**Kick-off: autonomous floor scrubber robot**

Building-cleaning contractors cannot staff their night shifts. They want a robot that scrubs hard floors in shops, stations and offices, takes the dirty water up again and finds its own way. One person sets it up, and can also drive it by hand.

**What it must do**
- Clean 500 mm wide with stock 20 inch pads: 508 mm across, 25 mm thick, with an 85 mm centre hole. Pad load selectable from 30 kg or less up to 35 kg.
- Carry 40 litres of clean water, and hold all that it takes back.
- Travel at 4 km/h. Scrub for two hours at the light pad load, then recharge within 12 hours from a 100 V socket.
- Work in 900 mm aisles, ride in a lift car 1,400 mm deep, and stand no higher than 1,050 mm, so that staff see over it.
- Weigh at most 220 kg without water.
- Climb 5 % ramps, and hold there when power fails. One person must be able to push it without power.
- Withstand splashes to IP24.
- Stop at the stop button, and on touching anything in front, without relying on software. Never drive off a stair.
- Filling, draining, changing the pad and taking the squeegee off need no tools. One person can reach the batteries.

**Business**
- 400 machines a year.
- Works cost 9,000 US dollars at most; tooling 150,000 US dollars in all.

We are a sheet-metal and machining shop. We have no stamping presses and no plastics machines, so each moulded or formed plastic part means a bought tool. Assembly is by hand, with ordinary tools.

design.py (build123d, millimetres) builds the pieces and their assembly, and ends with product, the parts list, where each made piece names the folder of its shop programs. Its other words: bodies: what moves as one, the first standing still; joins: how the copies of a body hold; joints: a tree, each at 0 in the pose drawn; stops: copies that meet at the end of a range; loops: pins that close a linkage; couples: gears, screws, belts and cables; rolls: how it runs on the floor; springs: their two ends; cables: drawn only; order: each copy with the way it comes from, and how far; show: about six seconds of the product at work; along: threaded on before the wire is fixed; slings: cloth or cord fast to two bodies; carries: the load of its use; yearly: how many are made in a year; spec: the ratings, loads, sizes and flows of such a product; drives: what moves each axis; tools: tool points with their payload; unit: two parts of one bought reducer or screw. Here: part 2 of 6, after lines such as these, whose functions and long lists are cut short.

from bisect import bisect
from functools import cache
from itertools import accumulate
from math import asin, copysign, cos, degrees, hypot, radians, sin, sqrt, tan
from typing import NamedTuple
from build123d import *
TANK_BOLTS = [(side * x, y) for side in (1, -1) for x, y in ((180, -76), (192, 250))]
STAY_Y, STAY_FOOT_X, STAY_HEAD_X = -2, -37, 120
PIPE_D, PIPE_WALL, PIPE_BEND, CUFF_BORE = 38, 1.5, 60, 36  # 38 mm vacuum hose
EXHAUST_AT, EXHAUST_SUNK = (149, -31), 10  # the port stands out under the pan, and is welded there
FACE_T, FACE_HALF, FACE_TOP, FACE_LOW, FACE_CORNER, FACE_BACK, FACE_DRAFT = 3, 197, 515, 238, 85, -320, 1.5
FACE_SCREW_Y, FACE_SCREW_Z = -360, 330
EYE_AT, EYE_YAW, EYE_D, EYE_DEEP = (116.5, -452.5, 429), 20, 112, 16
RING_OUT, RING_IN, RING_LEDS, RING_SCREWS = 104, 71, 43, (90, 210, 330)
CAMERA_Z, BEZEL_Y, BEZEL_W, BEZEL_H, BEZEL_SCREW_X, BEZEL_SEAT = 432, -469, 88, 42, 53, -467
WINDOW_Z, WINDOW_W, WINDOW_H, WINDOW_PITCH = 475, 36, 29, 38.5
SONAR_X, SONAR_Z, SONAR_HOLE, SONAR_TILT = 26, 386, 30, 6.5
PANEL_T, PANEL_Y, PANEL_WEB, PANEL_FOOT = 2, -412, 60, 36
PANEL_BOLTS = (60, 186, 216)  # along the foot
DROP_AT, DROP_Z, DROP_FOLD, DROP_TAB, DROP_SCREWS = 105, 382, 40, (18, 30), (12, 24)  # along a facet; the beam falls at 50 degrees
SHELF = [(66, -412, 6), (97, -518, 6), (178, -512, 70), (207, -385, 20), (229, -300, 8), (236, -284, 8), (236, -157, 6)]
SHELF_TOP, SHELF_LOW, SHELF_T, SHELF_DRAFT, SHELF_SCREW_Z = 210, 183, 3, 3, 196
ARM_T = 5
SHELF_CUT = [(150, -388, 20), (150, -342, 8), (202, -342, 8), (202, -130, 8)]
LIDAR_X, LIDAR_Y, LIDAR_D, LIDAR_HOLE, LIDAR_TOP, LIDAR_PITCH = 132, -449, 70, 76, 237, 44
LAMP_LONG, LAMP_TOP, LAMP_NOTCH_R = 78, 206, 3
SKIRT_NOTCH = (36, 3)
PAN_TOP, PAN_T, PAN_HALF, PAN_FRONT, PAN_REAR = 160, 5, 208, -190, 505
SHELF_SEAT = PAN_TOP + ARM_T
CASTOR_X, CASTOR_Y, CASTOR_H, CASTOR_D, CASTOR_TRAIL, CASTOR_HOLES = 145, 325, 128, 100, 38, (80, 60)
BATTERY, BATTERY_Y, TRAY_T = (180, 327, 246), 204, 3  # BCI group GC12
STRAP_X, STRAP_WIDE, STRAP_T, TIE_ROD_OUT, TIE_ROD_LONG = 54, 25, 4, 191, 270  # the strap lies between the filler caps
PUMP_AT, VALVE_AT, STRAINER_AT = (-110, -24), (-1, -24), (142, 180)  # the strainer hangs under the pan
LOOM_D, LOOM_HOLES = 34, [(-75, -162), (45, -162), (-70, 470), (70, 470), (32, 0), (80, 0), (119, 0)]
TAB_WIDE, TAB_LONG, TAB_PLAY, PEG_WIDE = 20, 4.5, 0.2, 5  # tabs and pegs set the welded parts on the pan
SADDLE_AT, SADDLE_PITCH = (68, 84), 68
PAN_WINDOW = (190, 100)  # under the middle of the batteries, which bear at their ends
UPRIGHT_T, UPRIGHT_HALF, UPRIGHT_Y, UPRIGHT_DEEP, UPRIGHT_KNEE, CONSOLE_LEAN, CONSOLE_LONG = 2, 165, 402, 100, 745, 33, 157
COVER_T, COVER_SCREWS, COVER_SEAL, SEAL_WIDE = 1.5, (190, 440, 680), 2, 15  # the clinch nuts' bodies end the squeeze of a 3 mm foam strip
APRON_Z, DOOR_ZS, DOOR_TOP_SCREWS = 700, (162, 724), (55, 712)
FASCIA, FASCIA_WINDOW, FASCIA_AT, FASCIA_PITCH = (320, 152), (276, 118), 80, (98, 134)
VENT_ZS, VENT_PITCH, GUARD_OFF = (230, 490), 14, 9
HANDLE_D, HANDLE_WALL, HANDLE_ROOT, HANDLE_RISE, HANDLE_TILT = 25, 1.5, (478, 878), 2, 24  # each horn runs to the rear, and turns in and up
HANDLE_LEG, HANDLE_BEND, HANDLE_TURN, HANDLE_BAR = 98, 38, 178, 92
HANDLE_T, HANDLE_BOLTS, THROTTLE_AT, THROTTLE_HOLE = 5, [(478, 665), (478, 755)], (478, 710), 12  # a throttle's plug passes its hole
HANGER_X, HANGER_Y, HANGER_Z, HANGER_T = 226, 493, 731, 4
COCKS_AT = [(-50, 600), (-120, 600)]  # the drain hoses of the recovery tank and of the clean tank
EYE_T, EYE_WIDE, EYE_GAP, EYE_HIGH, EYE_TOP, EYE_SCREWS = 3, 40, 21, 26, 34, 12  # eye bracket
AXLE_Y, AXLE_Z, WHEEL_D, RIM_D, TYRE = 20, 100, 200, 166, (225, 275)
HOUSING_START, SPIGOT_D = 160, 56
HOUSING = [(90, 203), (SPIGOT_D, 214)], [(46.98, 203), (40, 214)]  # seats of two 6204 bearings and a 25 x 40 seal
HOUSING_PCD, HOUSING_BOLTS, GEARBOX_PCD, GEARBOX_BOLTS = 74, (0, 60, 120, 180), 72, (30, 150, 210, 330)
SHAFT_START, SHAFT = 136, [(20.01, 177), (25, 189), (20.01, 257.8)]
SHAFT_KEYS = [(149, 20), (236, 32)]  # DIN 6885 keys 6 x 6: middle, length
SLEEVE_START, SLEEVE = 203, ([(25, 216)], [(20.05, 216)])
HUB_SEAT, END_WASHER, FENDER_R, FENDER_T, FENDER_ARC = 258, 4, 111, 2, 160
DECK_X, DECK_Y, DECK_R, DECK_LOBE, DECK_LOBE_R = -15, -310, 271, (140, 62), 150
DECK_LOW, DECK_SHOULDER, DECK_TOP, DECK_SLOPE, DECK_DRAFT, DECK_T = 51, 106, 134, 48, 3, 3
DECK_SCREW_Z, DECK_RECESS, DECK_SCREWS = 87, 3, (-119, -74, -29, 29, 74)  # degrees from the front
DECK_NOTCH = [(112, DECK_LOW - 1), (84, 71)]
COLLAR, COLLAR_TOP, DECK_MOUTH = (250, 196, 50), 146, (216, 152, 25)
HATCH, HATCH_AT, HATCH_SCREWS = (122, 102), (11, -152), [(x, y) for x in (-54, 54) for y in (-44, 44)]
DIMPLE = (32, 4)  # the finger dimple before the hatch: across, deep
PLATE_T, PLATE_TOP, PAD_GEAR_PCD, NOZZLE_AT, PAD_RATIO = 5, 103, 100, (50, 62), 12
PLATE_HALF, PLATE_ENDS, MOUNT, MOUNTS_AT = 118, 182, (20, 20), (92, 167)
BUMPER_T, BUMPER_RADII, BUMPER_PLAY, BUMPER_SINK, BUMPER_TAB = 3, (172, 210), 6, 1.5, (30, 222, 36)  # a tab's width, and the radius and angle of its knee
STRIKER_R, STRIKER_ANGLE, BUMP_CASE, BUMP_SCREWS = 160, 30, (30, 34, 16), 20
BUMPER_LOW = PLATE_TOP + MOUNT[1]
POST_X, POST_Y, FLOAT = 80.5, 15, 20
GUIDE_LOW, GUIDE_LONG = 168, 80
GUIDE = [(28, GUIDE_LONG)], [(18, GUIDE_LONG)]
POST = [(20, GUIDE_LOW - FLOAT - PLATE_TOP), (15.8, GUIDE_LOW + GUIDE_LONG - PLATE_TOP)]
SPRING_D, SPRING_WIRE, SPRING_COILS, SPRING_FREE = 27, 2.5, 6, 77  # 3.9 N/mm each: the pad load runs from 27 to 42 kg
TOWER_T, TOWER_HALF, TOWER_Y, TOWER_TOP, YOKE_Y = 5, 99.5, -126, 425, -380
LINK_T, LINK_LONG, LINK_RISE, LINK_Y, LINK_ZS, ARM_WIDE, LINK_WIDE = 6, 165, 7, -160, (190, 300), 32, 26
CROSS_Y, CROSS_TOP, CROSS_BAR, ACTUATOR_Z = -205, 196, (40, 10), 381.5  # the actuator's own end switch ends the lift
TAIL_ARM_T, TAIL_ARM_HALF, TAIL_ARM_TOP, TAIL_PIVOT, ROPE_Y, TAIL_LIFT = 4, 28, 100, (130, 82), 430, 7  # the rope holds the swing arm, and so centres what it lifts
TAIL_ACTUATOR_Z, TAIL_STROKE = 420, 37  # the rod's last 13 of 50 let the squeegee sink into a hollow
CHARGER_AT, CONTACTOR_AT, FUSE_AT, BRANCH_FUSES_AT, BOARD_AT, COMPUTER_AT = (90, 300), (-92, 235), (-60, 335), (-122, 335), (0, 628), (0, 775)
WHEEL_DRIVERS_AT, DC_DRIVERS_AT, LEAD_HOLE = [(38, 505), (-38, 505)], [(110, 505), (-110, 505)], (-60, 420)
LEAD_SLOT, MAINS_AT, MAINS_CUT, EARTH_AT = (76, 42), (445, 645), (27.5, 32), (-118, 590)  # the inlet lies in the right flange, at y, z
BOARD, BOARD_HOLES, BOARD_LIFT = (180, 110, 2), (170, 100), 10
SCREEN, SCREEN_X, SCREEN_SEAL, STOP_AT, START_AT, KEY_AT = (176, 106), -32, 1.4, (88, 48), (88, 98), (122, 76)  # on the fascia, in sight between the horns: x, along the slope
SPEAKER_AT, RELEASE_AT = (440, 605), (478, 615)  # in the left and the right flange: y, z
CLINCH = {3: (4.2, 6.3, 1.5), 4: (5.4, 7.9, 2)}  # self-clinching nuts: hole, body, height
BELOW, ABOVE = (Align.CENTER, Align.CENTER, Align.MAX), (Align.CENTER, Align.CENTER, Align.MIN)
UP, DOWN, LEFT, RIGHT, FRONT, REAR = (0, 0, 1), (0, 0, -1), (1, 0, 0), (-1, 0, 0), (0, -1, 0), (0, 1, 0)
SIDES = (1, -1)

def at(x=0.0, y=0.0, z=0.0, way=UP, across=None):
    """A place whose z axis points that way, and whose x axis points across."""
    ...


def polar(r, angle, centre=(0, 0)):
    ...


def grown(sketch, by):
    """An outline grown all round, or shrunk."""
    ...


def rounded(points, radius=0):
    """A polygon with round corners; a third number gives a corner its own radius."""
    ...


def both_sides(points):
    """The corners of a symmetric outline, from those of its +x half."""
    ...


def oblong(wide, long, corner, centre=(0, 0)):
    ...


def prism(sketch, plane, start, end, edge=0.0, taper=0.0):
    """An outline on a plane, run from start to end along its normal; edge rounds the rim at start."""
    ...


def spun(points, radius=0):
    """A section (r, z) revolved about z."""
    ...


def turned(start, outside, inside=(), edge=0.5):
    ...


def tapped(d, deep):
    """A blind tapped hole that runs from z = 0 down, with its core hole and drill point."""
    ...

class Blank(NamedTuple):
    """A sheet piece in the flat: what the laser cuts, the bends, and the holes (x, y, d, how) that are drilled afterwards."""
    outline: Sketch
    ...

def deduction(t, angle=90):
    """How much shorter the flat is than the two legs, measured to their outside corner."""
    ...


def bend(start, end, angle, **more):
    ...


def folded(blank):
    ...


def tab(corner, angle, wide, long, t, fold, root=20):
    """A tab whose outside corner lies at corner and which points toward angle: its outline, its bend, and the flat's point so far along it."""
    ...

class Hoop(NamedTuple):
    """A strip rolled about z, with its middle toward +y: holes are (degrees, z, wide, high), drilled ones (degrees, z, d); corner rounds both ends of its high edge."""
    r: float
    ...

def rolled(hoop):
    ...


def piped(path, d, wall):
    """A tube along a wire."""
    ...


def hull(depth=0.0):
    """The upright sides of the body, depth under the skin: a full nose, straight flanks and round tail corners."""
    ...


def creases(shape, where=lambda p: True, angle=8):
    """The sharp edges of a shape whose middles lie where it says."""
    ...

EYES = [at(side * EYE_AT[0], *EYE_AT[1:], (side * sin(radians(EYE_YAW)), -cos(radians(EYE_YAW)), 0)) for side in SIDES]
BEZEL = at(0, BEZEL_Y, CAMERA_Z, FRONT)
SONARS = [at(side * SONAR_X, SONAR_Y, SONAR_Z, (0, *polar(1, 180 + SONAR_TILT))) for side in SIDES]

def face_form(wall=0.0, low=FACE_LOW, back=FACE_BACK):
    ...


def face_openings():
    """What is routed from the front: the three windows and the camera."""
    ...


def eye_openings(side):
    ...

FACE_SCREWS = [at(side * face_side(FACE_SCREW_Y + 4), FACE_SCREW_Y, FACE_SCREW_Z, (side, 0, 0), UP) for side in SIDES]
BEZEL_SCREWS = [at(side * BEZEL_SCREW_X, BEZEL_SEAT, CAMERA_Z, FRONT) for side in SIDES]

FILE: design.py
def make_face_cover():
    with BuildPart() as face:
        add(face_form())
        add(face_form(FACE_T, FACE_LOW - 2, FACE_BACK + 2), mode=Mode.SUBTRACT)
        add(prism(face_openings(), Plane.XZ, 340, 500), mode=Mode.SUBTRACT)
        add([prism(eye_openings(side), Plane.XY, -50, 15).moved(place) for side, place in zip(SIDES, EYES)], mode=Mode.SUBTRACT)
        with Locations(SONARS):
            Cylinder(SONAR_HOLE / 2, 12, mode=Mode.SUBTRACT)
        with Locations(BEZEL_SCREWS):
            Cylinder(1.7, 12, mode=Mode.SUBTRACT)
            Cylinder(3.5, 5, align=ABOVE, mode=Mode.SUBTRACT)
        with Locations(FACE_SCREWS):
            Cylinder(2.25, 8, mode=Mode.SUBTRACT)
    return face.part


RING_FLOOR, RING_WIRES = 2.5 - EYE_DEEP, polar(47, 270)


def make_eye_housing():
    r = EYE_D / 2
    with BuildPart() as housing:
        add(spun([(0, -4.5), (34, -4.5), (34.5, RING_FLOOR), (r - 3, RING_FLOOR), (r - 2.8, -2), (r - 1.7, -2), (r - 1.6, 2), (r - 0.1, 2), (r - 0.05, 0.5), (r + 0.1, -EYE_DEEP),
                  (32.2, -EYE_DEEP), (31.7, -7), (0, -7)]))
        with Locations([(*polar(RING_LEDS, a), -EYE_DEEP) for a in RING_SCREWS]):
            Cone(2.9, 3, 7, align=BELOW)
        with Locations([(*polar(RING_LEDS, a), RING_FLOOR) for a in RING_SCREWS]):
            Cone(1.1, 1.2, 9.5, align=BELOW, mode=Mode.SUBTRACT)
        with Locations((*RING_WIRES, RING_FLOOR)):
            Cylinder(4, 6, mode=Mode.SUBTRACT)
    return housing.part


def disc_blank(outer, inner, t):
    with BuildSketch() as disc:
        Circle(outer / 2)
        if inner:
            Circle(inner / 2, mode=Mode.SUBTRACT)
    return Blank(disc.sketch, t, base=(outer / 2 - 2, 0))


def lens_blank():
    return disc_blank(EYE_D - 3.8, 0, 2)


def diffuser_blank():
    return disc_blank(97, 71, 2)


def make_eye_lens():
    return folded(lens_blank())


def make_diffuser():
    return folded(diffuser_blank())


def make_ring_board():
    with BuildPart() as board:
        with BuildSketch():
            Circle(RING_OUT / 2)
            Circle(RING_IN / 2, mode=Mode.SUBTRACT)
            with Locations([polar(RING_LEDS, a) for a in RING_SCREWS]):
                Circle(1.6, mode=Mode.SUBTRACT)
        extrude(amount=1.6)
    return board.part


BEZEL_BACK = -13


def make_camera_bezel():
    with BuildPart() as bosses:
        with Locations([(side * BEZEL_SCREW_X, 0, BEZEL_BACK) for side in SIDES]):
            Cone(3.4, 3.1, 14, align=ABOVE)
        add(hull(FACE_T).moved(BEZEL.inverse()), mode=Mode.INTERSECT)
    with BuildPart() as bezel:
        add(prism(oblong(BEZEL_W, BEZEL_H, 9), Plane.XY, BEZEL_BACK, 2.5, taper=1))
        add(prism(oblong(2 * BEZEL_SCREW_X + 10, 10, 4), Plane.XY, BEZEL_BACK, BEZEL_BACK + 2.5, taper=1))
        add(bosses.part)
        add(prism(oblong(BEZEL_W - 5.5, BEZEL_H - 5.5, 6.5), Plane.XY, 2.5, BEZEL_BACK + 2.5, taper=2), mode=Mode.SUBTRACT)
        add(prism(oblong(42, 27, 2), Plane.XY, BEZEL_BACK, 0), mode=Mode.SUBTRACT)
        with Locations([(side * BEZEL_SCREW_X, 0, BEZEL_BACK) for side in SIDES]):
            Cone(1.1, 1.25, 14, align=ABOVE, mode=Mode.SUBTRACT)
    return bezel.part


def make_sensor_window():
    with BuildPart() as pane:
        add(prism(oblong(3 * WINDOW_PITCH + 6, WINDOW_H + 8, 4, (0, WINDOW_Z)), Plane.XZ, 440, 500))
        add(hull(FACE_T), mode=Mode.INTERSECT)
        add(hull(FACE_T + 2), mode=Mode.SUBTRACT)
    return pane.part


def make_sonar_sleeve():
    r = SONAR_HOLE / 2 + 0.1
    return spun([(10.8, 0, 0), (14, 2.5, 1), (19, 2.5, 1.5), (19, 0, 0), (r, 0, 0), (r, -12, 1), (10.8, -12, 0)])


PANEL_HALF = FACE_HALF - FACE_T - 0.2
PANEL_CORNER = (PANEL_HALF, PANEL_Y + (PANEL_HALF - PANEL_WEB) * tan(radians(EYE_YAW)))  # where a facet meets its side flange, inside the face
PANEL_EAR = FACE_SCREW_Y - PANEL_CORNER[1]
PANEL_HOLE = (48, 440)  # along a facet, height
JUNCTION, DEPTH_PITCH, CAMERA_PITCH = (100, 262, 84), 45, 24  # along the flange, height, screw pitch


def on_flange(side, along, inward=0.0):
    """A point of the sensor panel's side flange, seen from above."""
    return side * (PANEL_HALF - inward), PANEL_CORNER[1] + along


def sensor_panel_blank():
    """Web, two facets with a tab each for a drop sensor, two side flanges and their feet."""
    t, turn, low = PANEL_T, 90 - EYE_YAW, SHELF_SEAT
    on_facet = lambda along: PANEL_WEB + along - deduction(t, EYE_YAW)
    first = PANEL_WEB - deduction(t, EYE_YAW) / 2
    second = on_facet((PANEL_HALF - PANEL_WEB) / cos(radians(EYE_YAW))) - deduction(t, turn) / 2
    s, foot, sole = second - deduction(t, turn) / 2, low + deduction(t) / 2, low + deduction(t)
    drop, half, root = on_facet(DROP_AT), DROP_TAB[0] / 2, DROP_Z + 5
    with BuildSketch() as flat:
        add(rounded(both_sides([(first + 20, 405, 10), (drop - half - 12, root, 5), (drop + half + 3, root, 1), (drop + half + 3, 372, 3), (s + 8, 372, 2), (s + 8, 345, 2), (s + PANEL_EAR - 6, 345, 3),
                                (s + PANEL_EAR - 6, 321, 3), (s + 46, 280, 10), (s + 46, sole - PANEL_FOOT, 5), (s + 228, sole - PANEL_FOOT, 5), (s + 228, 250, 10), (s + 30, 428, 10), (second - 8, 428, 5), (second - 70, 500, 10)])))
        add([oblong(2 * half, DROP_TAB[1] + 12, 3, (side * drop, DROP_Z + 6 - DROP_TAB[1] / 2)) for side in SIDES])
        with Locations([(side * x, z) for side in SIDES for x, z in ((DEPTH_PITCH / 2, WINDOW_Z), (CAMERA_PITCH / 2, CAMERA_Z), *[(drop, DROP_Z - down) for down in DROP_SCREWS])]):
            Circle(1.7, mode=Mode.SUBTRACT)
        with Locations([(side * (s + along), sole - 22) for side in SIDES for along in PANEL_BOLTS]):
            Circle(3.1, mode=Mode.SUBTRACT)
        with Locations([(side * on_facet(PANEL_HOLE[0]), PANEL_HOLE[1]) for side in SIDES]):
            Circle(LOOM_D / 2, mode=Mode.SUBTRACT)
    bends = [*[bend((side * (s + 46), foot), (side * (s + 228), foot), 90) for side in SIDES],
             *[bend((side * second, 372), (side * second, 428), turn) for side in SIDES], *[bend((side * first, 400), (side * first, 505), EYE_YAW) for side in SIDES],
             *[bend((side * drop - half, DROP_Z), (side * drop + half, DROP_Z), -DROP_FOLD) for side in SIDES]]
    clinched = [(PANEL_EAR, FACE_SCREW_Z), *[(JUNCTION[0], JUNCTION[1] + k * JUNCTION[2] / 2) for k in SIDES]]
    return Blank(flat.sketch, t, bends, [(side * (s + along), z, CLINCH[4][0], "drill") for side in SIDES for along, z in clinched], (0, 450))


def make_sensor_panel():
    return folded(sensor_panel_blank())


# ---------------------------------------------------------------- lidar shelf

def flank(a, b, along):
    """A point so far along the side of the shelf from corner a to corner b, and the angle at which that side faces."""
    way = Vector(*b[:2]) - Vector(*a[:2])
    p = Vector(*a[:2]) + way.normalized() * along
    return (p.X, p.Y), Vector(LEFT).get_signed_angle(way, Vector(UP)) - 90


SHELF_FIXINGS = [flank(SHELF[0], SHELF[1], 88), flank(SHELF[5], SHELF[6], 42), flank(SHELF[5], SHELF[6], 108)]
LAMP_FLANK = flank(SHELF[3], SHELF[4], 44)


def on_skirt(side, fixing, z, inward=0.0, lean=SHELF_DRAFT):
    """A place on the shelf cover's skirt, facing out."""
    x, y = polar((SHELF_TOP - z) * tan(radians(SHELF_DRAFT)) - inward, fixing[1], fixing[0])
    i, j = polar(cos(radians(lean)), fixing[1])
    return at(side * x, y, z, (side * i, j, sin(radians(lean))), (-j, side * i, 0))


SHELF_SCREWS = [on_skirt(side, fixing, SHELF_SCREW_Z) for side in SIDES for fixing in SHELF_FIXINGS]
SHELF_WASHER = 0.8  # a squeezed 1 mm rubber washer takes up the scatter of the formed wall
LAMPS = [on_skirt(side, LAMP_FLANK, SHELF_SEAT, 1, 0) for side in SIDES]
LAMP_SCREWS = [(k * 25, 0, -18) for k in SIDES]
SKIRT_NOTCHES = [on_skirt(side, flank(SHELF[3], SHELF[2], 44), SHELF_LOW, 1, 0) for side in SIDES]


@cache
def shelf_form(wall=0.0, low=SHELF_LOW):
    with BuildPart() as form:
        add(prism(grown(rounded(both_sides(SHELF)), (SHELF_TOP - low) * tan(radians(SHELF_DRAFT)) - wall), Plane.XY, low, SHELF_TOP - wall, taper=SHELF_DRAFT))
        fillet(form.edges().group_by(Axis.Z)[-1], 4.5 - wall)
    return form.part


def lamp_notch():
    return oblong(LAMP_LONG + 1, 60, LAMP_NOTCH_R, (0, LAMP_TOP - SHELF_SEAT - 30))


def shelf_openings():
    with BuildSketch() as holes:
        add(rounded(both_sides(SHELF_CUT)))
        with Locations([(side * LIDAR_X, LIDAR_Y) for side in SIDES]):
            Circle(LIDAR_HOLE / 2)
    return holes.sketch


def make_shelf_cover():
    with BuildPart() as cover:
        add(shelf_form())
        add(shelf_form(SHELF_T, SHELF_LOW - 2), mode=Mode.SUBTRACT)
        add(prism(shelf_openings(), Plane.XY, SHELF_LOW, SHELF_TOP + 1), mode=Mode.SUBTRACT)
        add([prism(lamp_notch(), Plane.XY, -7, 5).moved(lamp) for lamp in LAMPS], mode=Mode.SUBTRACT)
        add([prism(oblong(SKIRT_NOTCH[0], 20, LAMP_NOTCH_R, (0, SKIRT_NOTCH[1] - 10)), Plane.XY, -7, 5).moved(place) for place in SKIRT_NOTCHES], mode=Mode.SUBTRACT)
        with Locations(SHELF_SCREWS):
            Cylinder(2.25, 8, mode=Mode.SUBTRACT)
    return cover.part


def shelf_arm_blank(side):
    """The arm under one half of the shelf, with tabs for the cover's screws."""
    t, fold, up = ARM_T, 90 + SHELF_DRAFT, (SHELF_SCREW_Z - SHELF_T * sin(radians(SHELF_DRAFT)) - PAN_TOP) / cos(radians(SHELF_DRAFT))
    def turned_up(fixing, wide):
        corner = on_skirt(side, fixing, PAN_TOP, SHELF_T).position
        return tab((corner.X, corner.Y), fixing[1] if side > 0 else 180 - fixing[1], wide, up + 7, t, fold)
    nose, flange = turned_up(SHELF_FIXINGS[0], 18), turned_up(flank(SHELF[5], SHELF[6], 75), 84)
    with BuildSketch() as flat:
        add(rounded([(side * x, y, r) for x, y, r in [(156, -128, 5), (156, -385, 20), (94, -425, 20), (107, -507, 5), (165, -498, 45), (196, -400, 20), (222, -300, 20), (222, -160, 3), (194, -160, 5), (194, -128, 5)]]))
        add([nose[0], flange[0]])
    through = [(side * LIDAR_X + k * LIDAR_PITCH / 2, LIDAR_Y) for k in SIDES] + [tuple((LAMPS[side < 0] * Pos(p)).position)[:2] for p in LAMP_SCREWS]
    drilled = [(*nose[2](up), 4, "tap"), *[(*flange[2](up, k * 33), 4, "tap") for k in SIDES], (*on_flange(side, PANEL_BOLTS[0], 22), 5, "tap"),
               *[(*on_flange(side, along, 22), 5.3, "drill") for along in PANEL_BOLTS[1:]], *[(x, y, 4.5, "drill") for x, y in through]]
    return Blank(flat.sketch, t, [nose[1], flange[1]], drilled, (side * 180, -250))


def make_left_shelf_arm():
    return folded(shelf_arm_blank(1))


def make_right_shelf_arm():
    return folded(shelf_arm_blank(-1))


# ---------------------------------------------------------------- frame

FOOT_PITCH = {"pump": (70, 52), "valve": (0, 40), "strainer": (64, 0)}
WATER_SCREWS = {name: sorted({(x + i * FOOT_PITCH[name][0] / 2, y + j * FOOT_PITCH[name][1] / 2) for i in SIDES for j in SIDES})
                for name, (x, y) in (("pump", PUMP_AT), ("valve", VALVE_AT), ("strainer", STRAINER_AT))}
SADDLE_SCREWS = [(side * (SADDLE_AT[0] + k * SADDLE_PITCH / 2), SADDLE_AT[1]) for side in SIDES for k in SIDES]
UPRIGHT_BACK = UPRIGHT_Y + UPRIGHT_DEEP
TIE_RODS = [(STRAP_X, BATTERY_Y + k * TIE_ROD_OUT) for k in SIDES]
CHANNEL_T, CHANNEL_HALF, CHANNEL_PEG_X, UPRIGHT_PEG_X, TOWER_TAB_X, LUG_X = 4, 53, 145, 120, 60, TAIL_ARM_HALF + 1.5


def frame_pan_blank():
    """The pan that carries everything; its sides fold down to take the wheel drives, and run on under the upright to bear a push on the handle."""
    t, less = PAN_T, deduction(PAN_T)
    down = lambda z: PAN_HALF + PAN_TOP - z - less
    slot, start, end = SPIGOT_D / 2 + 0.25, -128, UPRIGHT_Y + 53
    with BuildSketch() as flat:
        add(rounded(both_sides([(196, PAN_FRONT, 10), (196, start, 1), (down(128), start, 5), (down(128), AXLE_Y - 80, 20), (down(68), AXLE_Y - 54, 8), (down(68), AXLE_Y + 54, 8),
                                (down(124), AXLE_Y + 95, 20), (down(124), CASTOR_Y, 0), (down(132), UPRIGHT_Y - 20, 0), (down(132), end, 8), (196, end, 1), (196, PAN_REAR, 10)])))
        with Locations([(side * (down(AXLE_Z) + 40), AXLE_Y) for side in SIDES]):
            SlotCenterToCenter(80, 2 * slot, mode=Mode.SUBTRACT)
        with Locations(LOOM_HOLES):
            Circle(LOOM_D / 2, mode=Mode.SUBTRACT)
        with Locations((0, ROPE_Y)):
            RectangleRounded(54, 34, 8, mode=Mode.SUBTRACT)
        with Locations((0, BATTERY_Y)):
            RectangleRounded(*PAN_WINDOW, 20, mode=Mode.SUBTRACT)
        with Locations(EXHAUST_AT):
            Circle(PIPE_D / 2 + TAB_PLAY, mode=Mode.SUBTRACT)
        with Locations([(DECK_X + side * TOWER_TAB_X, TOWER_Y - TOWER_T / 2) for side in SIDES]):
            Rectangle(TAB_WIDE + TAB_PLAY, TOWER_T + TAB_PLAY, mode=Mode.SUBTRACT)
        with Locations([(side * (LUG_X + LINK_T / 2), TAIL_PIVOT[0]) for side in SIDES]):
            Rectangle(LINK_T + TAB_PLAY, TAB_WIDE + TAB_PLAY, mode=Mode.SUBTRACT)
        for x, y, thick in ((CHANNEL_PEG_X, CASTOR_Y - CHANNEL_HALF + CHANNEL_T / 2, CHANNEL_T), (UPRIGHT_PEG_X, UPRIGHT_Y + UPRIGHT_T / 2, UPRIGHT_T)):
            with Locations([(side * x, y) for side in SIDES]):
                Circle(round(hypot(PEG_WIDE, thick) + TAB_PLAY, 1) / 2, mode=Mode.SUBTRACT)
    drilled = [*[(*on_flange(side, along, 22), 5, "tap") for side in SIDES for along in PANEL_BOLTS[1:]], *[(x, y, 7, "drill") for x, y in TANK_BOLTS], *[(x, y, 6, "tap") for x, y in TIE_RODS],
               *[(side * down(z), y, 9, "drill") for side in SIDES for y, z in (polar(HOUSING_PCD / 2, a, (AXLE_Y, AXLE_Z)) for a in HOUSING_BOLTS)],
               *[(STAY_FOOT_X + side * EYE_SCREWS, STAY_Y, 5, "tap") for side in SIDES], *[(x, y, 4, "tap") for holes in (*WATER_SCREWS.values(), SADDLE_SCREWS) for x, y in holes]]
    return Blank(flat.sketch, t, [bend((side * (PAN_HALF - less / 2), start), (side * (PAN_HALF - less / 2), end), -90) for side in SIDES], drilled, (0, 100))


def make_frame_pan():
    return folded(frame_pan_blank())


CASTOR_BOLTS = [(side * CASTOR_X + i * CASTOR_HOLES[0] / 2, j * CASTOR_HOLES[1] / 2) for side in SIDES for i in SIDES for j in SIDES]


def castor_channel_blank():
    t, half, long, gap = CHANNEL_T, CHANNEL_HALF, 197, 36
    less = deduction(t)
    edge = half + PAN_TOP - PAN_T - CASTOR_H - less
    with BuildSketch() as flat:
        Rectangle(2 * long, 2 * edge)
        with Locations([(side * CHANNEL_PEG_X, -edge) for side in SIDES]):
            Rectangle(PEG_WIDE, 2 * TAB_LONG)
        with Locations([(side * 66, -edge) for side in SIDES]):  # ways for the looms
            RectangleRounded(58, 32, 4, mode=Mode.SUBTRACT)
        with Locations((0, edge)):  # and for the tail arm as it rises
            RectangleRounded(190, 32, 4, mode=Mode.SUBTRACT)
            RectangleRounded(2 * gap, 2 * (edge + 30), 8, mode=Mode.SUBTRACT)
    return Blank(flat.sketch, t, [bend((-long, j * (half - less / 2)), (long, j * (half - less / 2)), 90) for j in SIDES], [(x, y, 9, "drill") for x, y in CASTOR_BOLTS], (CASTOR_X, 0))


def make_castor_channel():
    return folded(castor_channel_blank())


def lift_tower_blank():
    t, less, high = TOWER_T, deduction(TOWER_T), TOWER_TOP - PAN_TOP
    out = lambda y: TOWER_HALF + TOWER_Y - y - less
    with BuildSketch() as flat:
        add(rounded(both_sides([(out(-177), 0, 0), (out(-177), high - 90, 10), (out(-158), high, 5)])))
        with Locations([(side * TOWER_TAB_X, 0) for side in SIDES]):
            Rectangle(TAB_WIDE, 2 * TAB_LONG)
        with Locations([(side * 55, 130) for side in SIDES]):
            SlotOverall(170, 50, rotation=90, mode=Mode.SUBTRACT)
    drilled = [*[(side * out(LINK_Y), z - PAN_TOP, 8, "tap") for side in SIDES for z in LINK_ZS], *[(0, ACTUATOR_Z - PAN_TOP + k * EYE_SCREWS, 5, "tap") for k in SIDES]]
    return Blank(flat.sketch, t, [bend((side * (TOWER_HALF - less / 2), 0), (side * (TOWER_HALF - less / 2), high), 90) for side in SIDES], drilled, (0, 100))


def make_lift_tower():
    return folded(lift_tower_blank())


def tail_lug_blank():
    high = PAN_TOP - PAN_T - TAIL_PIVOT[1]
    outline = rounded(both_sides([(14, -15, 10), (22, high, 0), (TAB_WIDE / 2, high, 0), (TAB_WIDE / 2, high + TAB_LONG, 0)]))
    return Blank(outline, LINK_T, drilled=[(0, 0, 12, "ream")], base=(0, 30))


def make_tail_lug():
    return folded(tail_lug_blank())


def console_point(along):
    """A point of the console's sloping edge: depth behind the upright's web, and height."""
    return UPRIGHT_DEEP - along * sin(radians(CONSOLE_LEAN)), UPRIGHT_KNEE + along * cos(radians(CONSOLE_LEAN))


UNIT_PITCH = {"charger": (70, 190), "contactor": (50, 0), "fuse": (0, 80), "driver": (0, 112), "computer": (140, 0)}


def unit_holes(kind, centre=(0, 0)):
    wide, high = UNIT_PITCH[kind]
    return sorted({(centre[0] + i * wide / 2, centre[1] + j * high / 2) for i in SIDES for j in SIDES})


UNIT_SCREWS = [*unit_holes("charger", CHARGER_AT), *unit_holes("contactor", CONTACTOR_AT), *unit_holes("fuse", FUSE_AT), *unit_holes("fuse", BRANCH_FUSES_AT),
               *unit_holes("computer", COMPUTER_AT), *[p for centre in WHEEL_DRIVERS_AT + DC_DRIVERS_AT for p in unit_holes("driver", centre)]]
BOARD_POSTS = [(BOARD_AT[0] + i * BOARD_HOLES[0] / 2, BOARD_AT[1] + j * BOARD_HOLES[1] / 2) for i in SIDES for j in SIDES]
UPRIGHT_LIP, COVER_SCREW_X = 20, UPRIGHT_HALF - 12


SCREEN_SCREWS = [(i * 94, j * 40) for i in SIDES for j in SIDES]
SPEAKER_SCREWS = [(k * 32, 0) for k in SIDES]
FASCIA_SCREWS = [(i * FASCIA_PITCH[0], j * FASCIA_PITCH[1] / 2) for i in (-1.5, -0.5, 0.5, 1.5) for j in SIDES]

LIP_SCREWS, APRON_SCREWS = [(side * COVER_SCREW_X, z) for side in SIDES for z in COVER_SCREWS], [(side * DOOR_TOP_SCREWS[0], DOOR_TOP_SCREWS[1]) for side in SIDES]
SWITCH_HOLE = 22.3  # for panel switches to IEC 60947-5-1


def upright_blank():
    """The channel behind the tanks that holds the electrics and the handle; the flat's x runs toward the robot's right."""
    t, less = UPRIGHT_T, deduction(UPRIGHT_T)
    out = lambda deep: UPRIGHT_HALF + deep - less
    lip = lambda inward: out(UPRIGHT_DEEP) + inward - less
    flange = lambda side, y, z: (-side * out(y - UPRIGHT_Y), z)
    (peak, top), edge, relief = console_point(CONSOLE_LONG), out(UPRIGHT_DEEP - t), out(UPRIGHT_DEEP - 2 * t - 0.5)
    with BuildSketch() as flat:
        add(rounded(both_sides([(lip(UPRIGHT_LIP), PAN_TOP, 0), (lip(UPRIGHT_LIP), APRON_Z, 0), (relief, APRON_Z, 0.5), (relief, APRON_Z + t, 0.5), (edge, APRON_Z + t, 0),
                                (edge, UPRIGHT_KNEE - t * tan(radians(CONSOLE_LEAN / 2)), 3), (out(peak - t * tan(radians(45 - CONSOLE_LEAN / 2))), top - t, 3)])))
        with Locations([(side * UPRIGHT_PEG_X, PAN_TOP) for side in SIDES]):
            Rectangle(PEG_WIDE, 2 * TAB_LONG)
        with Locations((-LEAD_HOLE[0], LEAD_HOLE[1])):
            SlotOverall(*LEAD_SLOT, mode=Mode.SUBTRACT)
        with Locations(flange(-1, *MAINS_AT)):
            RectangleRounded(*MAINS_CUT, 2, mode=Mode.SUBTRACT)  # for a fused IEC 60320 C14 inlet
        with Locations(flange(-1, *RELEASE_AT)):
            Circle(SWITCH_HOLE / 2, mode=Mode.SUBTRACT)
        with Locations(Pos(flange(1, *SPEAKER_AT)) * Rot(0, 0, 90)):
            with Locations(SPEAKER_SCREWS):
                Circle(1.7, mode=Mode.SUBTRACT)
            with GridLocations(8, 0, 5, 1):
                SlotOverall(32, 4, rotation=90, mode=Mode.SUBTRACT)
        with Locations([flange(side, *p) for side in SIDES for p in HANDLE_BOLTS]):
            Circle(3.5, mode=Mode.SUBTRACT)
        with Locations([flange(side, *THROTTLE_AT) for side in SIDES]):
            Circle(THROTTLE_HOLE / 2, mode=Mode.SUBTRACT)
    holes = [*[(-x, z, CLINCH[4][0]) for x, z in UNIT_SCREWS], *[(-x, z, CLINCH[3][0]) for x, z in BOARD_POSTS], *[(0, TAIL_ACTUATOR_Z + k * EYE_SCREWS, 5.5) for k in SIDES],
             *[(side * lip(UPRIGHT_HALF - COVER_SCREW_X), z, CLINCH[4][0]) for side in SIDES for z in COVER_SCREWS], (-EARTH_AT[0], EARTH_AT[1], 4)]
    bends = [*[bend((side * (out(UPRIGHT_DEEP) - less / 2), PAN_TOP), (side * (out(UPRIGHT_DEEP) - less / 2), APRON_Z), 90) for side in SIDES],
             *[bend((side * (UPRIGHT_HALF - less / 2), PAN_TOP), (side * (UPRIGHT_HALF - less / 2), top - t), 90, punch="gooseneck") for side in SIDES]]
    return Blank(flat.sketch, t, bends, [(*hole, "drill") for hole in holes], (0, 570))


def make_upright():
    return folded(upright_blank())


def hood_blank():
    """Apron, console and top of the upright, to which it is seam-welded all round."""
    t, knee, peak = UPRIGHT_T, deduction(UPRIGHT_T, CONSOLE_LEAN), deduction(UPRIGHT_T, 90 - CONSOLE_LEAN)
    slope = lambda along: UPRIGHT_KNEE + along - knee
    with BuildSketch() as flat:
        add(rounded(both_sides([(UPRIGHT_HALF, APRON_Z), (UPRIGHT_HALF, slope(CONSOLE_LONG) + console_point(CONSOLE_LONG)[0] - peak)]), 1))
        add(oblong(*FASCIA_WINDOW, 6, (0, slope(FASCIA_AT))), mode=Mode.SUBTRACT)
    bends = [bend((-UPRIGHT_HALF, y), (UPRIGHT_HALF, y), -angle) for y, angle in ((slope(CONSOLE_LONG) - peak / 2, 90 - CONSOLE_LEAN), (UPRIGHT_KNEE - knee / 2, CONSOLE_LEAN))]
    return Blank(flat.sketch, t, bends, [(x, y, CLINCH[4][0], "drill") for x, y in [*APRON_SCREWS, *[(x, slope(FASCIA_AT + y)) for x, y in FASCIA_SCREWS]]], (0, APRON_Z + 20))


def make_hood():
    return folded(hood_blank())


def fascia_blank():
    """It carries the screen and the switches, and lifts off the hood on their service loops."""
    with BuildSketch() as flat:
        RectangleRounded(*FASCIA, 6)
        with Locations((-SCREEN_X, 0)):
            RectangleRounded(SCREEN[0] - 14, SCREEN[1] - 14, 3, mode=Mode.SUBTRACT)
            with Locations(SCREEN_SCREWS):
                Circle(1.7, mode=Mode.SUBTRACT)
        with Locations(FASCIA_SCREWS):
            Circle(2.25, mode=Mode.SUBTRACT)
        with Locations([(-x, along - FASCIA_AT) for x, along in (STOP_AT, START_AT, KEY_AT)]):
            Circle(SWITCH_HOLE / 2, mode=Mode.SUBTRACT)
    return Blank(flat.sketch, COVER_T, base=(0, FASCIA[1] / 2 - 20))


def make_fascia():
    return folded(fascia_blank())


def rear_cover_blank():
    """The door over the fuses and the electrics; no lead goes to it."""
    with BuildSketch() as flat:
        add(rounded(both_sides([(UPRIGHT_HALF - 2, z) for z in DOOR_ZS]), 5))
        with Locations([(x, z + VENT_PITCH * k) for x in (-80, 0, 80) for z in VENT_ZS for k in range(4)]):  # vents
            SlotOverall(60, 5, mode=Mode.SUBTRACT)
        with Locations(LIP_SCREWS, APRON_SCREWS, [(-x, z) for x, z in COCKS_AT]):
            Circle(2.5, mode=Mode.SUBTRACT)
    return Blank(flat.sketch, COVER_T, base=(0, 400))


def make_rear_cover():
    return folded(rear_cover_blank())


def splash_guard_blank():
    """The joggled plate behind a group of vents: what splashes in runs out again by the lowest slot, whose middle lies at y = 0."""
    half, foot, joggle = 120, -4, GUARD_OFF / sin(radians(45))
    return Blank(oblong(2 * half, 100, 4, (0, 30)), COVER_T, [bend((-half, y), (half, y), angle) for y, angle in ((foot, 45), (foot + joggle, -45))], base=(0, -12))


def make_splash_guard():
    return folded(splash_guard_blank())


HANDLE_X = UPRIGHT_HALF + HANDLE_T  # the outer face of a handle's bracket


def hose_hanger_blank():
    """The eye beside the console, with its brace."""
    with BuildSketch() as flat:
        with Locations((HANGER_X, HANGER_Z)):
            Circle(18)
        add(rounded([(HANDLE_X, HANGER_Z + 2), (HANGER_X, HANGER_Z + 6), (HANGER_X, HANGER_Z + 17), (HANDLE_X, HANGER_Z + 14)]))
        add(rounded([(HANDLE_X, HANGER_Z - 68), (HANGER_X + 11, HANGER_Z - 13), (HANGER_X - 6, HANGER_Z - 11), (HANDLE_X, HANGER_Z - 52)]))
        with Locations((HANGER_X, HANGER_Z)):
            Circle(10, mode=Mode.SUBTRACT)
    return Blank(flat.sketch, HANGER_T, base=(HANGER_X + 14, HANGER_Z))


def make_hose_hanger():
    return folded(hose_hanger_blank())


def handle_bracket_blank():
    """It is bolted to the upright's flange, and a horn is welded along its head."""
    (y, low), _ = HANDLE_BOLTS
    head = lambda along, up: (*polar(up, 90 + HANDLE_RISE, polar(along, HANDLE_RISE, HANDLE_ROOT)), 4)
    with BuildSketch() as flat:
        add(rounded([(y - 14, low - 14, 6), (y + 22, low - 14, 6), (y + 22, UPRIGHT_KNEE + 20, 60), head(62, -14), head(62, 9), head(2, 9), (y - 14, HANDLE_ROOT[1] - 20, 20)]))
        with Locations(HANDLE_BOLTS):
            Circle(3.3, mode=Mode.SUBTRACT)
        with Locations(THROTTLE_AT):
            Circle(THROTTLE_HOLE / 2 + 2.5, mode=Mode.SUBTRACT)
    return Blank(flat.sketch, HANDLE_T, base=(y, UPRIGHT_KNEE + 50))


def make_handle_bracket():
    return folded(handle_bracket_blank())


GRIP_LONG, GRIP_D, THROTTLE_LONG, THROTTLE_TURN = 72, 31, 16, 90
HANDLE_KNEE = polar(HANDLE_BEND, HANDLE_TURN, (-HANDLE_BEND, HANDLE_LEG))  # where the straight that a hand holds begins
HANDLE_HOLE = 10  # the throttle's lead runs in the tube, from under its collar to the root
HANDLE_HOLES = [at(*polar(HANDLE_D / 2, turn, polar(along, 90 + turn, start)), 0, (*polar(1, turn), 0), UP) for start, turn, along in (((0, 0), 0, 22), (HANDLE_KNEE, HANDLE_TURN, HANDLE_BAR - 12))]


def make_handle():
    with BuildLine() as way:
        Line((0, 0), (0, HANDLE_LEG))
        CenterArc((-HANDLE_BEND, HANDLE_LEG), HANDLE_BEND, 0, HANDLE_TURN)
        PolarLine(HANDLE_KNEE, HANDLE_BAR, 90 + HANDLE_TURN)
    with BuildPart() as handle:
        add(piped(way.wire(), HANDLE_D, HANDLE_WALL))
        with Locations(HANDLE_HOLES):
            Cylinder(HANDLE_HOLE / 2, HANDLE_D / 2, align=BELOW, mode=Mode.SUBTRACT)
    return handle.part


def make_grip():
    return spun([(HANDLE_D / 2 - 0.35, 0, 0), (GRIP_D / 2, 0, 2.5), (GRIP_D / 2, GRIP_LONG, 2.5), (HANDLE_D / 2 - 0.35, GRIP_LONG, 0)])


TRAY_HIGH = 43


def tray_form(wall=0.0, high=TRAY_HIGH):
    """The battery tray upside down, as it lies on its tool."""
    rim = TRAY_T - wall + high * tan(radians(3))
    with BuildPart() as form:
        add(prism(oblong(BATTERY[1] + 2 + 2 * rim, 2 * BATTERY[0] + 3 + 2 * rim, 5 + rim), Plane.XY, -high, -wall, taper=3))
        fillet(form.edges().group_by(Axis.Z)[-1], 7 - wall)
    return form.part


def make_battery_tray():
    with BuildPart() as tray:
        add(tray_form())
        add(tray_form(TRAY_T, TRAY_HIGH + 2), mode=Mode.SUBTRACT)
    return tray.part


def battery_strap_blank():
    with BuildSketch() as flat:
        RectangleRounded(STRAP_WIDE, 2 * TIE_ROD_OUT + 12, 4)
        with Locations([(0, k * (TIE_ROD_OUT + 10)) for k in SIDES]):
            SlotCenterToCenter(20, 7, rotation=90, mode=Mode.SUBTRACT)
    return Blank(flat.sketch, STRAP_T)


def make_battery_strap():
    return folded(battery_strap_blank())


# ---------------------------------------------------------------- wheel drive

AXLES = [at(0, AXLE_Y, AXLE_Z, (side, 0, 0), (0, side, 0)) for side in SIDES]
HOUSING_FACE, GEARBOX_SINK, HOUSING_TAP, SHAFT_TAP = HOUSING[0][0][1], 7, 17.5, 20


def make_bearing_housing():
    with BuildPart() as housing:
        add(turned(HOUSING_START, *HOUSING, edge=0.8))
        add([tapped(8, HOUSING_TAP).moved(Pos(*polar(HOUSING_PCD / 2, a), HOUSING_FACE)) for a in HOUSING_BOLTS], mode=Mode.SUBTRACT)
        with Locations([(*polar(GEARBOX_PCD / 2, a), HOUSING_FACE) for a in GEARBOX_BOLTS]):
            CounterBoreHole(3.3, 5.5, GEARBOX_SINK)
    return housing.part


def make_wheel_shaft():
    with BuildPart() as shaft:
        add(turned(SHAFT_START, SHAFT, edge=0.8))
        add(tapped(8, SHAFT_TAP).moved(Pos(0, 0, SHAFT[-1][1])), mode=Mode.SUBTRACT)
        with BuildSketch(Plane.XZ.offset(-6.5)):
            for middle, long in SHAFT_KEYS:
                with Locations((0, middle)):
                    SlotOverall(long, 6, rotation=90)
        extrude(amount=-5, mode=Mode.SUBTRACT)
    return shaft.part


def make_seal_sleeve():
    return turned(SLEEVE_START, *SLEEVE)


def keyed_bore(d, key, to):
    with BuildSketch() as bore:
        Circle(d / 2)
        Rectangle(key, to, align=(Align.CENTER, Align.MIN))
    return bore.sketch


HUB_PARTING, HUB_WEB, HUB_WALL, HUB_RIM, HUB_RIBS = TYRE[1] - 2, TYRE[1] - 8, 4, 5, 18
CORE_START, CORE_D, CORE_WAIST, CORE_BORE = SLEEVE[0][0][1], 32, (29, 6), (20.05, 6, 12.9)  # DIN 6885 keyway
CORE_MIDDLE = (CORE_START + HUB_SEAT) / 2
CORE = [(CORE_D, CORE_MIDDLE - CORE_WAIST[1] / 2), (CORE_WAIST[0], CORE_MIDDLE + CORE_WAIST[1] / 2), (CORE_D, HUB_SEAT)]


def make_hub_core():
    """Knurled on both sides of its waist; it takes the key's torque and the bolt's squeeze."""
    with BuildPart() as core:
        add(turned(CORE_START, CORE, [(CORE_BORE[0], HUB_SEAT)]))
        add(prism(keyed_bore(*CORE_BORE), Plane.XY, CORE_START, HUB_SEAT), mode=Mode.SUBTRACT)
    return core.part


def make_wheel_hub():
    r, inner, outer, boss, face = RIM_D / 2, TYRE[0] + 1, TYRE[1] - 1, CORE_D / 2 + HUB_WALL, HUB_WEB + HUB_WALL
    with BuildPart() as rib:
        add(prism(rounded([(boss - 1, -1.5), (r - 1.5, -1.5), (r - 1.5, 1.5), (boss - 1, 1.5)]), Plane.XY, HUB_WEB + 1, inner + 1, taper=0.55))
        add(spun([(0, HUB_SEAT - 2), (24, HUB_SEAT - 2), (27, HUB_PARTING), (0, HUB_PARTING)]), mode=Mode.SUBTRACT)
    with BuildPart() as hub:
        add(spun([(0, CORE_START + 2), (boss - 0.2, CORE_START + 2), (boss + 0.2, HUB_SEAT - HUB_WALL), (26, HUB_SEAT - HUB_WALL), (28.7, HUB_WEB), (r - HUB_RIM - 0.3, HUB_WEB, 1.5), (r - HUB_RIM + 0.2, inner),
                  (r - 0.45, inner), (r, HUB_PARTING), (r - 0.5, outer), (r - 3, outer), (r - 3.3, face), (29, face), (28.5, outer - 1), (26, outer - 1), (23, HUB_SEAT), (0, HUB_SEAT)]))
        add([rib.part.moved(Rot(0, 0, 360 * (k + 0.5) / HUB_RIBS)) for k in range(HUB_RIBS)])
        add(turned(CORE_START, CORE), mode=Mode.SUBTRACT)
    return hub.part


def make_tyre():
    return spun([(RIM_D / 2 - 0.35, TYRE[0], 0), (WHEEL_D / 2, TYRE[0], 5), (WHEEL_D / 2, TYRE[1], 5), (RIM_D / 2 + 0.05, TYRE[1], 0)])


FENDER = Hoop(FENDER_R, FENDER_T, FENDER_ARC, PAN_HALF + FENDER_T, TYRE[1] - 1, corner=15)


def make_fender():
    return rolled(FENDER)


def fender_plate_blank():
    r = FENDER_R + FENDER_T
    with BuildSketch() as flat:
        with BuildLine():
            ends = polar(r, 90 - FENDER_ARC / 2), polar(r, 90 + FENDER_ARC / 2)
            ThreePointArc(ends[0], (0, r), ends[1])
            Polyline(ends[1], (-45, -42), (45, -42), ends[0])
        make_face()
        fillet(flat.vertices().group_by(Axis.Y)[0], 15)
        Circle(SPIGOT_D / 2 + 0.25, mode=Mode.SUBTRACT)
        with Locations([polar(HOUSING_PCD / 2, a) for a in HOUSING_BOLTS]):
            Circle(4.5, mode=Mode.SUBTRACT)
    return Blank(flat.sketch, FENDER_T, base=(0, 80))


def make_fender_plate():
    return folded(fender_plate_blank())


# ---------------------------------------------------------------- deck lift

LINK_END = polar(LINK_LONG, 180 - LINK_RISE)  # the deck's end of a link, from the tower's end: y, z
LINK_X = TOWER_HALF + 1.5


def link_blank(wide, mortise=False):
    with BuildSketch() as flat:
        with Locations((LINK_LONG / 2, 0)):
            SlotCenterToCenter(LINK_LONG, wide)
        if mortise:
            with Locations(Rot(0, 0, LINK_RISE) * Pos(LINK_Y - CROSS_Y, LINK_ZS[0] - CROSS_TOP + CROSS_BAR[1] / 2)):
                Rectangle(TAB_WIDE + TAB_PLAY, CROSS_BAR[1] + TAB_PLAY, mode=Mode.SUBTRACT)
    return Blank(flat.sketch, LINK_T, drilled=[(x, 0, 12, "ream") for x in (0, LINK_LONG)], base=(LINK_LONG / 2, 0))


def make_lift_arm():
    return folded(link_blank(ARM_WIDE, mortise=True))


def make_level_link():
    return folded(link_blank(LINK_WIDE))


def cross_bar_blank():
    with BuildSketch() as flat:  # its tenons stand in the lift arms
        Rectangle(2 * LINK_X, CROSS_BAR[0])
        Rectangle(2 * (LINK_X + TAB_LONG), TAB_WIDE)
    return Blank(flat.sketch, CROSS_BAR[1], drilled=[(0, k * EYE_SCREWS, 5, "tap") for k in SIDES], base=(50, 0))


def make_cross_bar():
    return folded(cross_bar_blank())


def yoke_blank():
    """The band round the pad motor, whose legs take the links and the guide tubes."""
    t, less = TOWER_T, deduction(TOWER_T)
    out = lambda y: TOWER_HALF + y - YOKE_Y - less
    y, (low, high) = LINK_Y + LINK_END[0], (z + LINK_END[1] for z in LINK_ZS)
    outline = rounded(both_sides([(out(-274), GUIDE_LOW, 5), (out(-274), GUIDE_LOW + GUIDE_LONG, 10), (out(y + 16), high + 16, 12), (out(y - 16), high + 16, 12), (out(-352), GUIDE_LOW + 40, 10)]))
    return Blank(outline, t, [bend((side * (TOWER_HALF - less / 2), GUIDE_LOW), (side * (TOWER_HALF - less / 2), GUIDE_LOW + 40), 90) for side in SIDES],
                 [(side * out(y), z, 8, "tap") for side in SIDES for z in (low, high)], (0, GUIDE_LOW + 20))


def make_yoke():
    return folded(yoke_blank())


def make_guide_tube():
    return turned(0, *GUIDE)


POST_TAP = 20


def make_guide_post():
    with BuildPart() as post:
        add(turned(0, POST, edge=0.8))
        add([tapped(8, POST_TAP).moved(end) for end in (at(0, 0, 0, DOWN), at(0, 0, POST[-1][1]))], mode=Mode.SUBTRACT)
    return post.part


def make_deck_spring():
    return turned(0, [(SPRING_D, GUIDE_LOW - PLATE_TOP)], [(SPRING_D - 2 * SPRING_WIRE, GUIDE_LOW - PLATE_TOP)], edge=0)


# ---------------------------------------------------------------- scrub deck, about the pad's axis

DECK = Pos(DECK_X, DECK_Y)
DECK_FIXINGS = [*[((0, 0), DECK_R, a - 90) for a in DECK_SCREWS], (DECK_LOBE, DECK_LOBE_R, 0)]  # centre, radius, direction


def skirt_fall(z):
    return (z - DECK_LOW) * tan(radians(DECK_DRAFT))


def on_deck_skirt(fixing, z, inward):
    centre, r, angle = fixing
    return at(*polar(r - skirt_fall(z) - inward, angle, centre), z, (*polar(cos(radians(DECK_DRAFT)), angle), sin(radians(DECK_DRAFT))), (*polar(1, angle + 90), 0))


DECK_SCREW_SEATS = [on_deck_skirt(fixing, DECK_SCREW_Z, DECK_RECESS) for fixing in DECK_FIXINGS]


def deck_outline(inward):
    """Round over the pad, with a lobe toward the left wheel."""
    apart = Vector(*DECK_LOBE)
    toward, spread = Vector(LEFT).get_signed_angle(apart, Vector(UP)), 90 - degrees(asin((DECK_R - DECK_LOBE_R) / apart.length))
    big, small = ([polar(r - inward, toward + turn, centre) for turn in turns] for r, centre, turns in ((DECK_R, (0, 0), (spread, 180, -spread)), (DECK_LOBE_R, DECK_LOBE, (-spread, 0, spread))))
    with BuildSketch() as s:
        with BuildLine():
            ThreePointArc(*big)
            ThreePointArc(*small)
            Line(big[2], small[0])
            Line(small[2], big[0])
        make_face()
    return s.sketch


@cache
def deck_form(wall=0.0, low=DECK_LOW):
    line = [Vector(skirt_fall(low), low), Vector(skirt_fall(DECK_SHOULDER), DECK_SHOULDER), Vector(DECK_SLOPE, DECK_TOP), Vector(DECK_R, DECK_TOP)]
    inward = [(b - a).normalized().cross(Vector(UP)) for a, b in zip(line, line[1:])]
    foot, shoulder, top = line[0] + Vector(wall / inward[0].X, 0), *(p + (m + n) * wall / (1 + m.dot(n)) for p, m, n in zip(line[1:], inward, inward[1:]))
    with BuildPart() as form:
        add(prism(deck_outline(foot.X), Plane.XY, foot.Y, shoulder.Y, taper=DECK_DRAFT))
        add(prism(deck_outline(shoulder.X), Plane.XY, shoulder.Y, top.Y, taper=degrees(asin((top - shoulder).normalized().X))))
        fillet(form.edges().group_by(Axis.Z)[-1], 50 - wall)
        fillet(form.edges().filter_by_position(Axis.Z, shoulder.Y - 0.1, shoulder.Y + 0.1), 9 - wall)
        add(prism(grown(oblong(*COLLAR), -wall * tan(radians(30))), Plane.XY, DECK_TOP - wall, COLLAR_TOP - wall, taper=30))
        recess = grown(rounded([(-5.5, -9.5), (5.5, -9.5), (7, 50), (-7, 50)], 4.5), wall * tan(radians(16)))
        add([prism(recess, Plane.XY, -wall, 5, taper=-58).moved(seat) for seat in DECK_SCREW_SEATS], mode=Mode.SUBTRACT)
        ball = (DIMPLE[0] ** 2 / 4 + DIMPLE[1] ** 2) / (2 * DIMPLE[1])
        centre = Vector(HATCH_AT[0], HATCH_AT[1] - HATCH[1] / 2 - 3, DECK_TOP + ball - DIMPLE[1])
        with Locations(centre):
            Sphere(ball + wall, rotation=(90, 0, 0), mode=Mode.SUBTRACT)
        fillet(creases(form.part, lambda p: (p - centre).length < ball + wall + 0.1), 12 - wall)
    return form.part


def deck_openings():
    with BuildSketch() as holes:
        add(oblong(*DECK_MOUTH))
        add(oblong(HATCH[0] - 32, HATCH[1] - 28, 8, HATCH_AT))
    return holes.sketch


def deck_notch():
    (wide, low), (narrow, high) = DECK_NOTCH
    return rounded(both_sides([(wide + 14, low - 10, 0), (narrow, high, 25)]))


HATCH_SEATS = [at(HATCH_AT[0] + x, HATCH_AT[1] + y, DECK_TOP) for x, y in HATCH_SCREWS]


def make_deck_cover():
    with BuildPart() as cover:
        add(deck_form())
        add(deck_form(DECK_T, DECK_LOW - 2), mode=Mode.SUBTRACT)
        add([prism(deck_openings(), Plane.XY, DECK_SHOULDER, COLLAR_TOP + 1), prism(deck_notch(), Plane.XZ, 200, DECK_R + 5)], mode=Mode.SUBTRACT)
        with Locations(DECK_SCREW_SEATS):
            Cylinder(2.5, 8, mode=Mode.SUBTRACT)
        with Locations(HATCH_SEATS):
            Cylinder(2, 8, mode=Mode.SUBTRACT)
    return cover.part


def hatch_blank():
    with BuildSketch() as flat:
        RectangleRounded(*HATCH, 4)
        with Locations(HATCH_SCREWS):
            Circle(1.7, mode=Mode.SUBTRACT)
    return Blank(flat.sketch, 2)


def make_hatch():
    return folded(hatch_blank())


PAD_GEAR_BOLTS = [polar(PAD_GEAR_PCD / 2, a) for a in range(0, 360, 90)]
POSTS = [(side * POST_X, POST_Y) for side in SIDES]


MOUNTS = [(i * MOUNTS_AT[0], j * MOUNTS_AT[1]) for j in (-1, 1) for i in SIDES]
BUMP_SWITCHES = [Rot(0, 0, 180 + side * STRIKER_ANGLE) * Pos(0, STRIKER_R - 1, PLATE_TOP) for side in SIDES]  # at the plunger's tip, with y along it
BUMP_SEATS = [switch * Pos(k * BUMP_SCREWS / 2, -BUMP_CASE[1] / 2 - 12) for switch in BUMP_SWITCHES for k in SIDES]


def deck_plate_blank():
    """A channel under the pad motor. A foot on the cover sets the bumper ring down on its flanges, and four fingers end the ring's travel."""
    t, less = PLATE_T, deduction(PLATE_T)
    up = lambda z: PLATE_HALF + z - PLATE_TOP + t - less
    rim, tip, finger = up(BUMPER_LOW - BUMPER_SINK), up(BUMPER_LOW + BUMPER_T + 1), round(sqrt((BUMPER_RADII[0] - BUMPER_PLAY) ** 2 - PLATE_HALF ** 2))
    fingers = [(x, j * y, r) for j in (-1, 1) for x, y, r in [(rim, finger, 0), (tip, finger, 2), (tip, finger - 20, 2), (rim, finger - 20, 0)][::-j]]
    with BuildSketch() as flat:
        add(rounded(both_sides([(34, -100, 15), (42, -138, 10), (76, -146, 10), (76, -PLATE_ENDS, 6), (rim, -PLATE_ENDS, 3), *fingers, (rim, PLATE_ENDS, 3), (80, PLATE_ENDS, 6), (80, PLATE_ENDS - 28, 8), (94, PLATE_ENDS - 42, 10), (94, 74, 20)])))
        Circle(31.25, mode=Mode.SUBTRACT)
        with Locations(PAD_GEAR_BOLTS + POSTS):
            Circle(4.5, mode=Mode.SUBTRACT)
    drilled = [(*NOZZLE_AT, 8, "tap"), *[(x, y, 6.6, "drill") for x, y in MOUNTS], *[(seat.position.X, seat.position.Y, 4, "tap") for seat in BUMP_SEATS]]
    return Blank(flat.sketch, t, [bend((side * (PLATE_HALF - less / 2), -PLATE_ENDS), (side * (PLATE_HALF - less / 2), PLATE_ENDS), 90, die=32) for side in SIDES], drilled, (0, 60))


def make_deck_plate():
    return folded(deck_plate_blank())


def bumper_ring_blank():
    """It carries the cover on rubber mounts, so that the cover gives and works a switch when it meets something; each tab has a knee under the cover's slope."""
    t, (inner, outer), (wide, knee, fall), top = BUMPER_T, BUMPER_RADII, BUMPER_TAB, BUMPER_LOW + BUMPER_T
    turn, arms, bends, holes = 90 - DECK_DRAFT - fall, [], [], []
    for fixing in DECK_FIXINGS:
        centre, r, angle = fixing
        seat = r - skirt_fall(DECK_SCREW_Z) - DECK_RECESS - DECK_T / cos(radians(DECK_DRAFT)) - (top - DECK_SCREW_Z) * tan(radians(DECK_DRAFT))  # the tab's face, at the ring's top
        first = r - DECK_R + knee
        slope = (seat - first) * cos(radians(DECK_DRAFT)) / sin(radians(turn))
        down = (top - slope * sin(radians(fall)) - DECK_SCREW_Z + DECK_T * sin(radians(DECK_DRAFT))) / cos(radians(DECK_DRAFT))
        second = first + slope - deduction(t, fall)
        root = second - (inner + 10 if centre == (0, 0) else 22)
        outline, fold, point = tab(polar(second, angle, centre), angle, wide, down + 9, t, -turn, root)
        arms.append(outline)
        bends += [fold, bend(*[polar(k * wide / 2, angle + 90, polar(first - deduction(t, fall) / 2, angle, centre)) for k in SIDES], -fall)]
        holes.append((*point(down), CLINCH[4][0], "drill"))
    strikers = [tab(polar(STRIKER_R, side * STRIKER_ANGLE - 90), side * STRIKER_ANGLE + 90, wide, top - PLATE_TOP - 4, t, -90, root=25) for side in SIDES]
    with BuildSketch() as flat:
        Circle(outer)
        Circle(inner, mode=Mode.SUBTRACT)
        add([*arms, *[each[0] for each in strikers]])
        with Locations(MOUNTS):
            Circle(3.3, mode=Mode.SUBTRACT)
    return Blank(flat.sketch, t, [*bends, *[each[1] for each in strikers]], holes, (0, (inner + outer) / 2))


def make_bumper_ring():
    return folded(bumper_ring_blank())
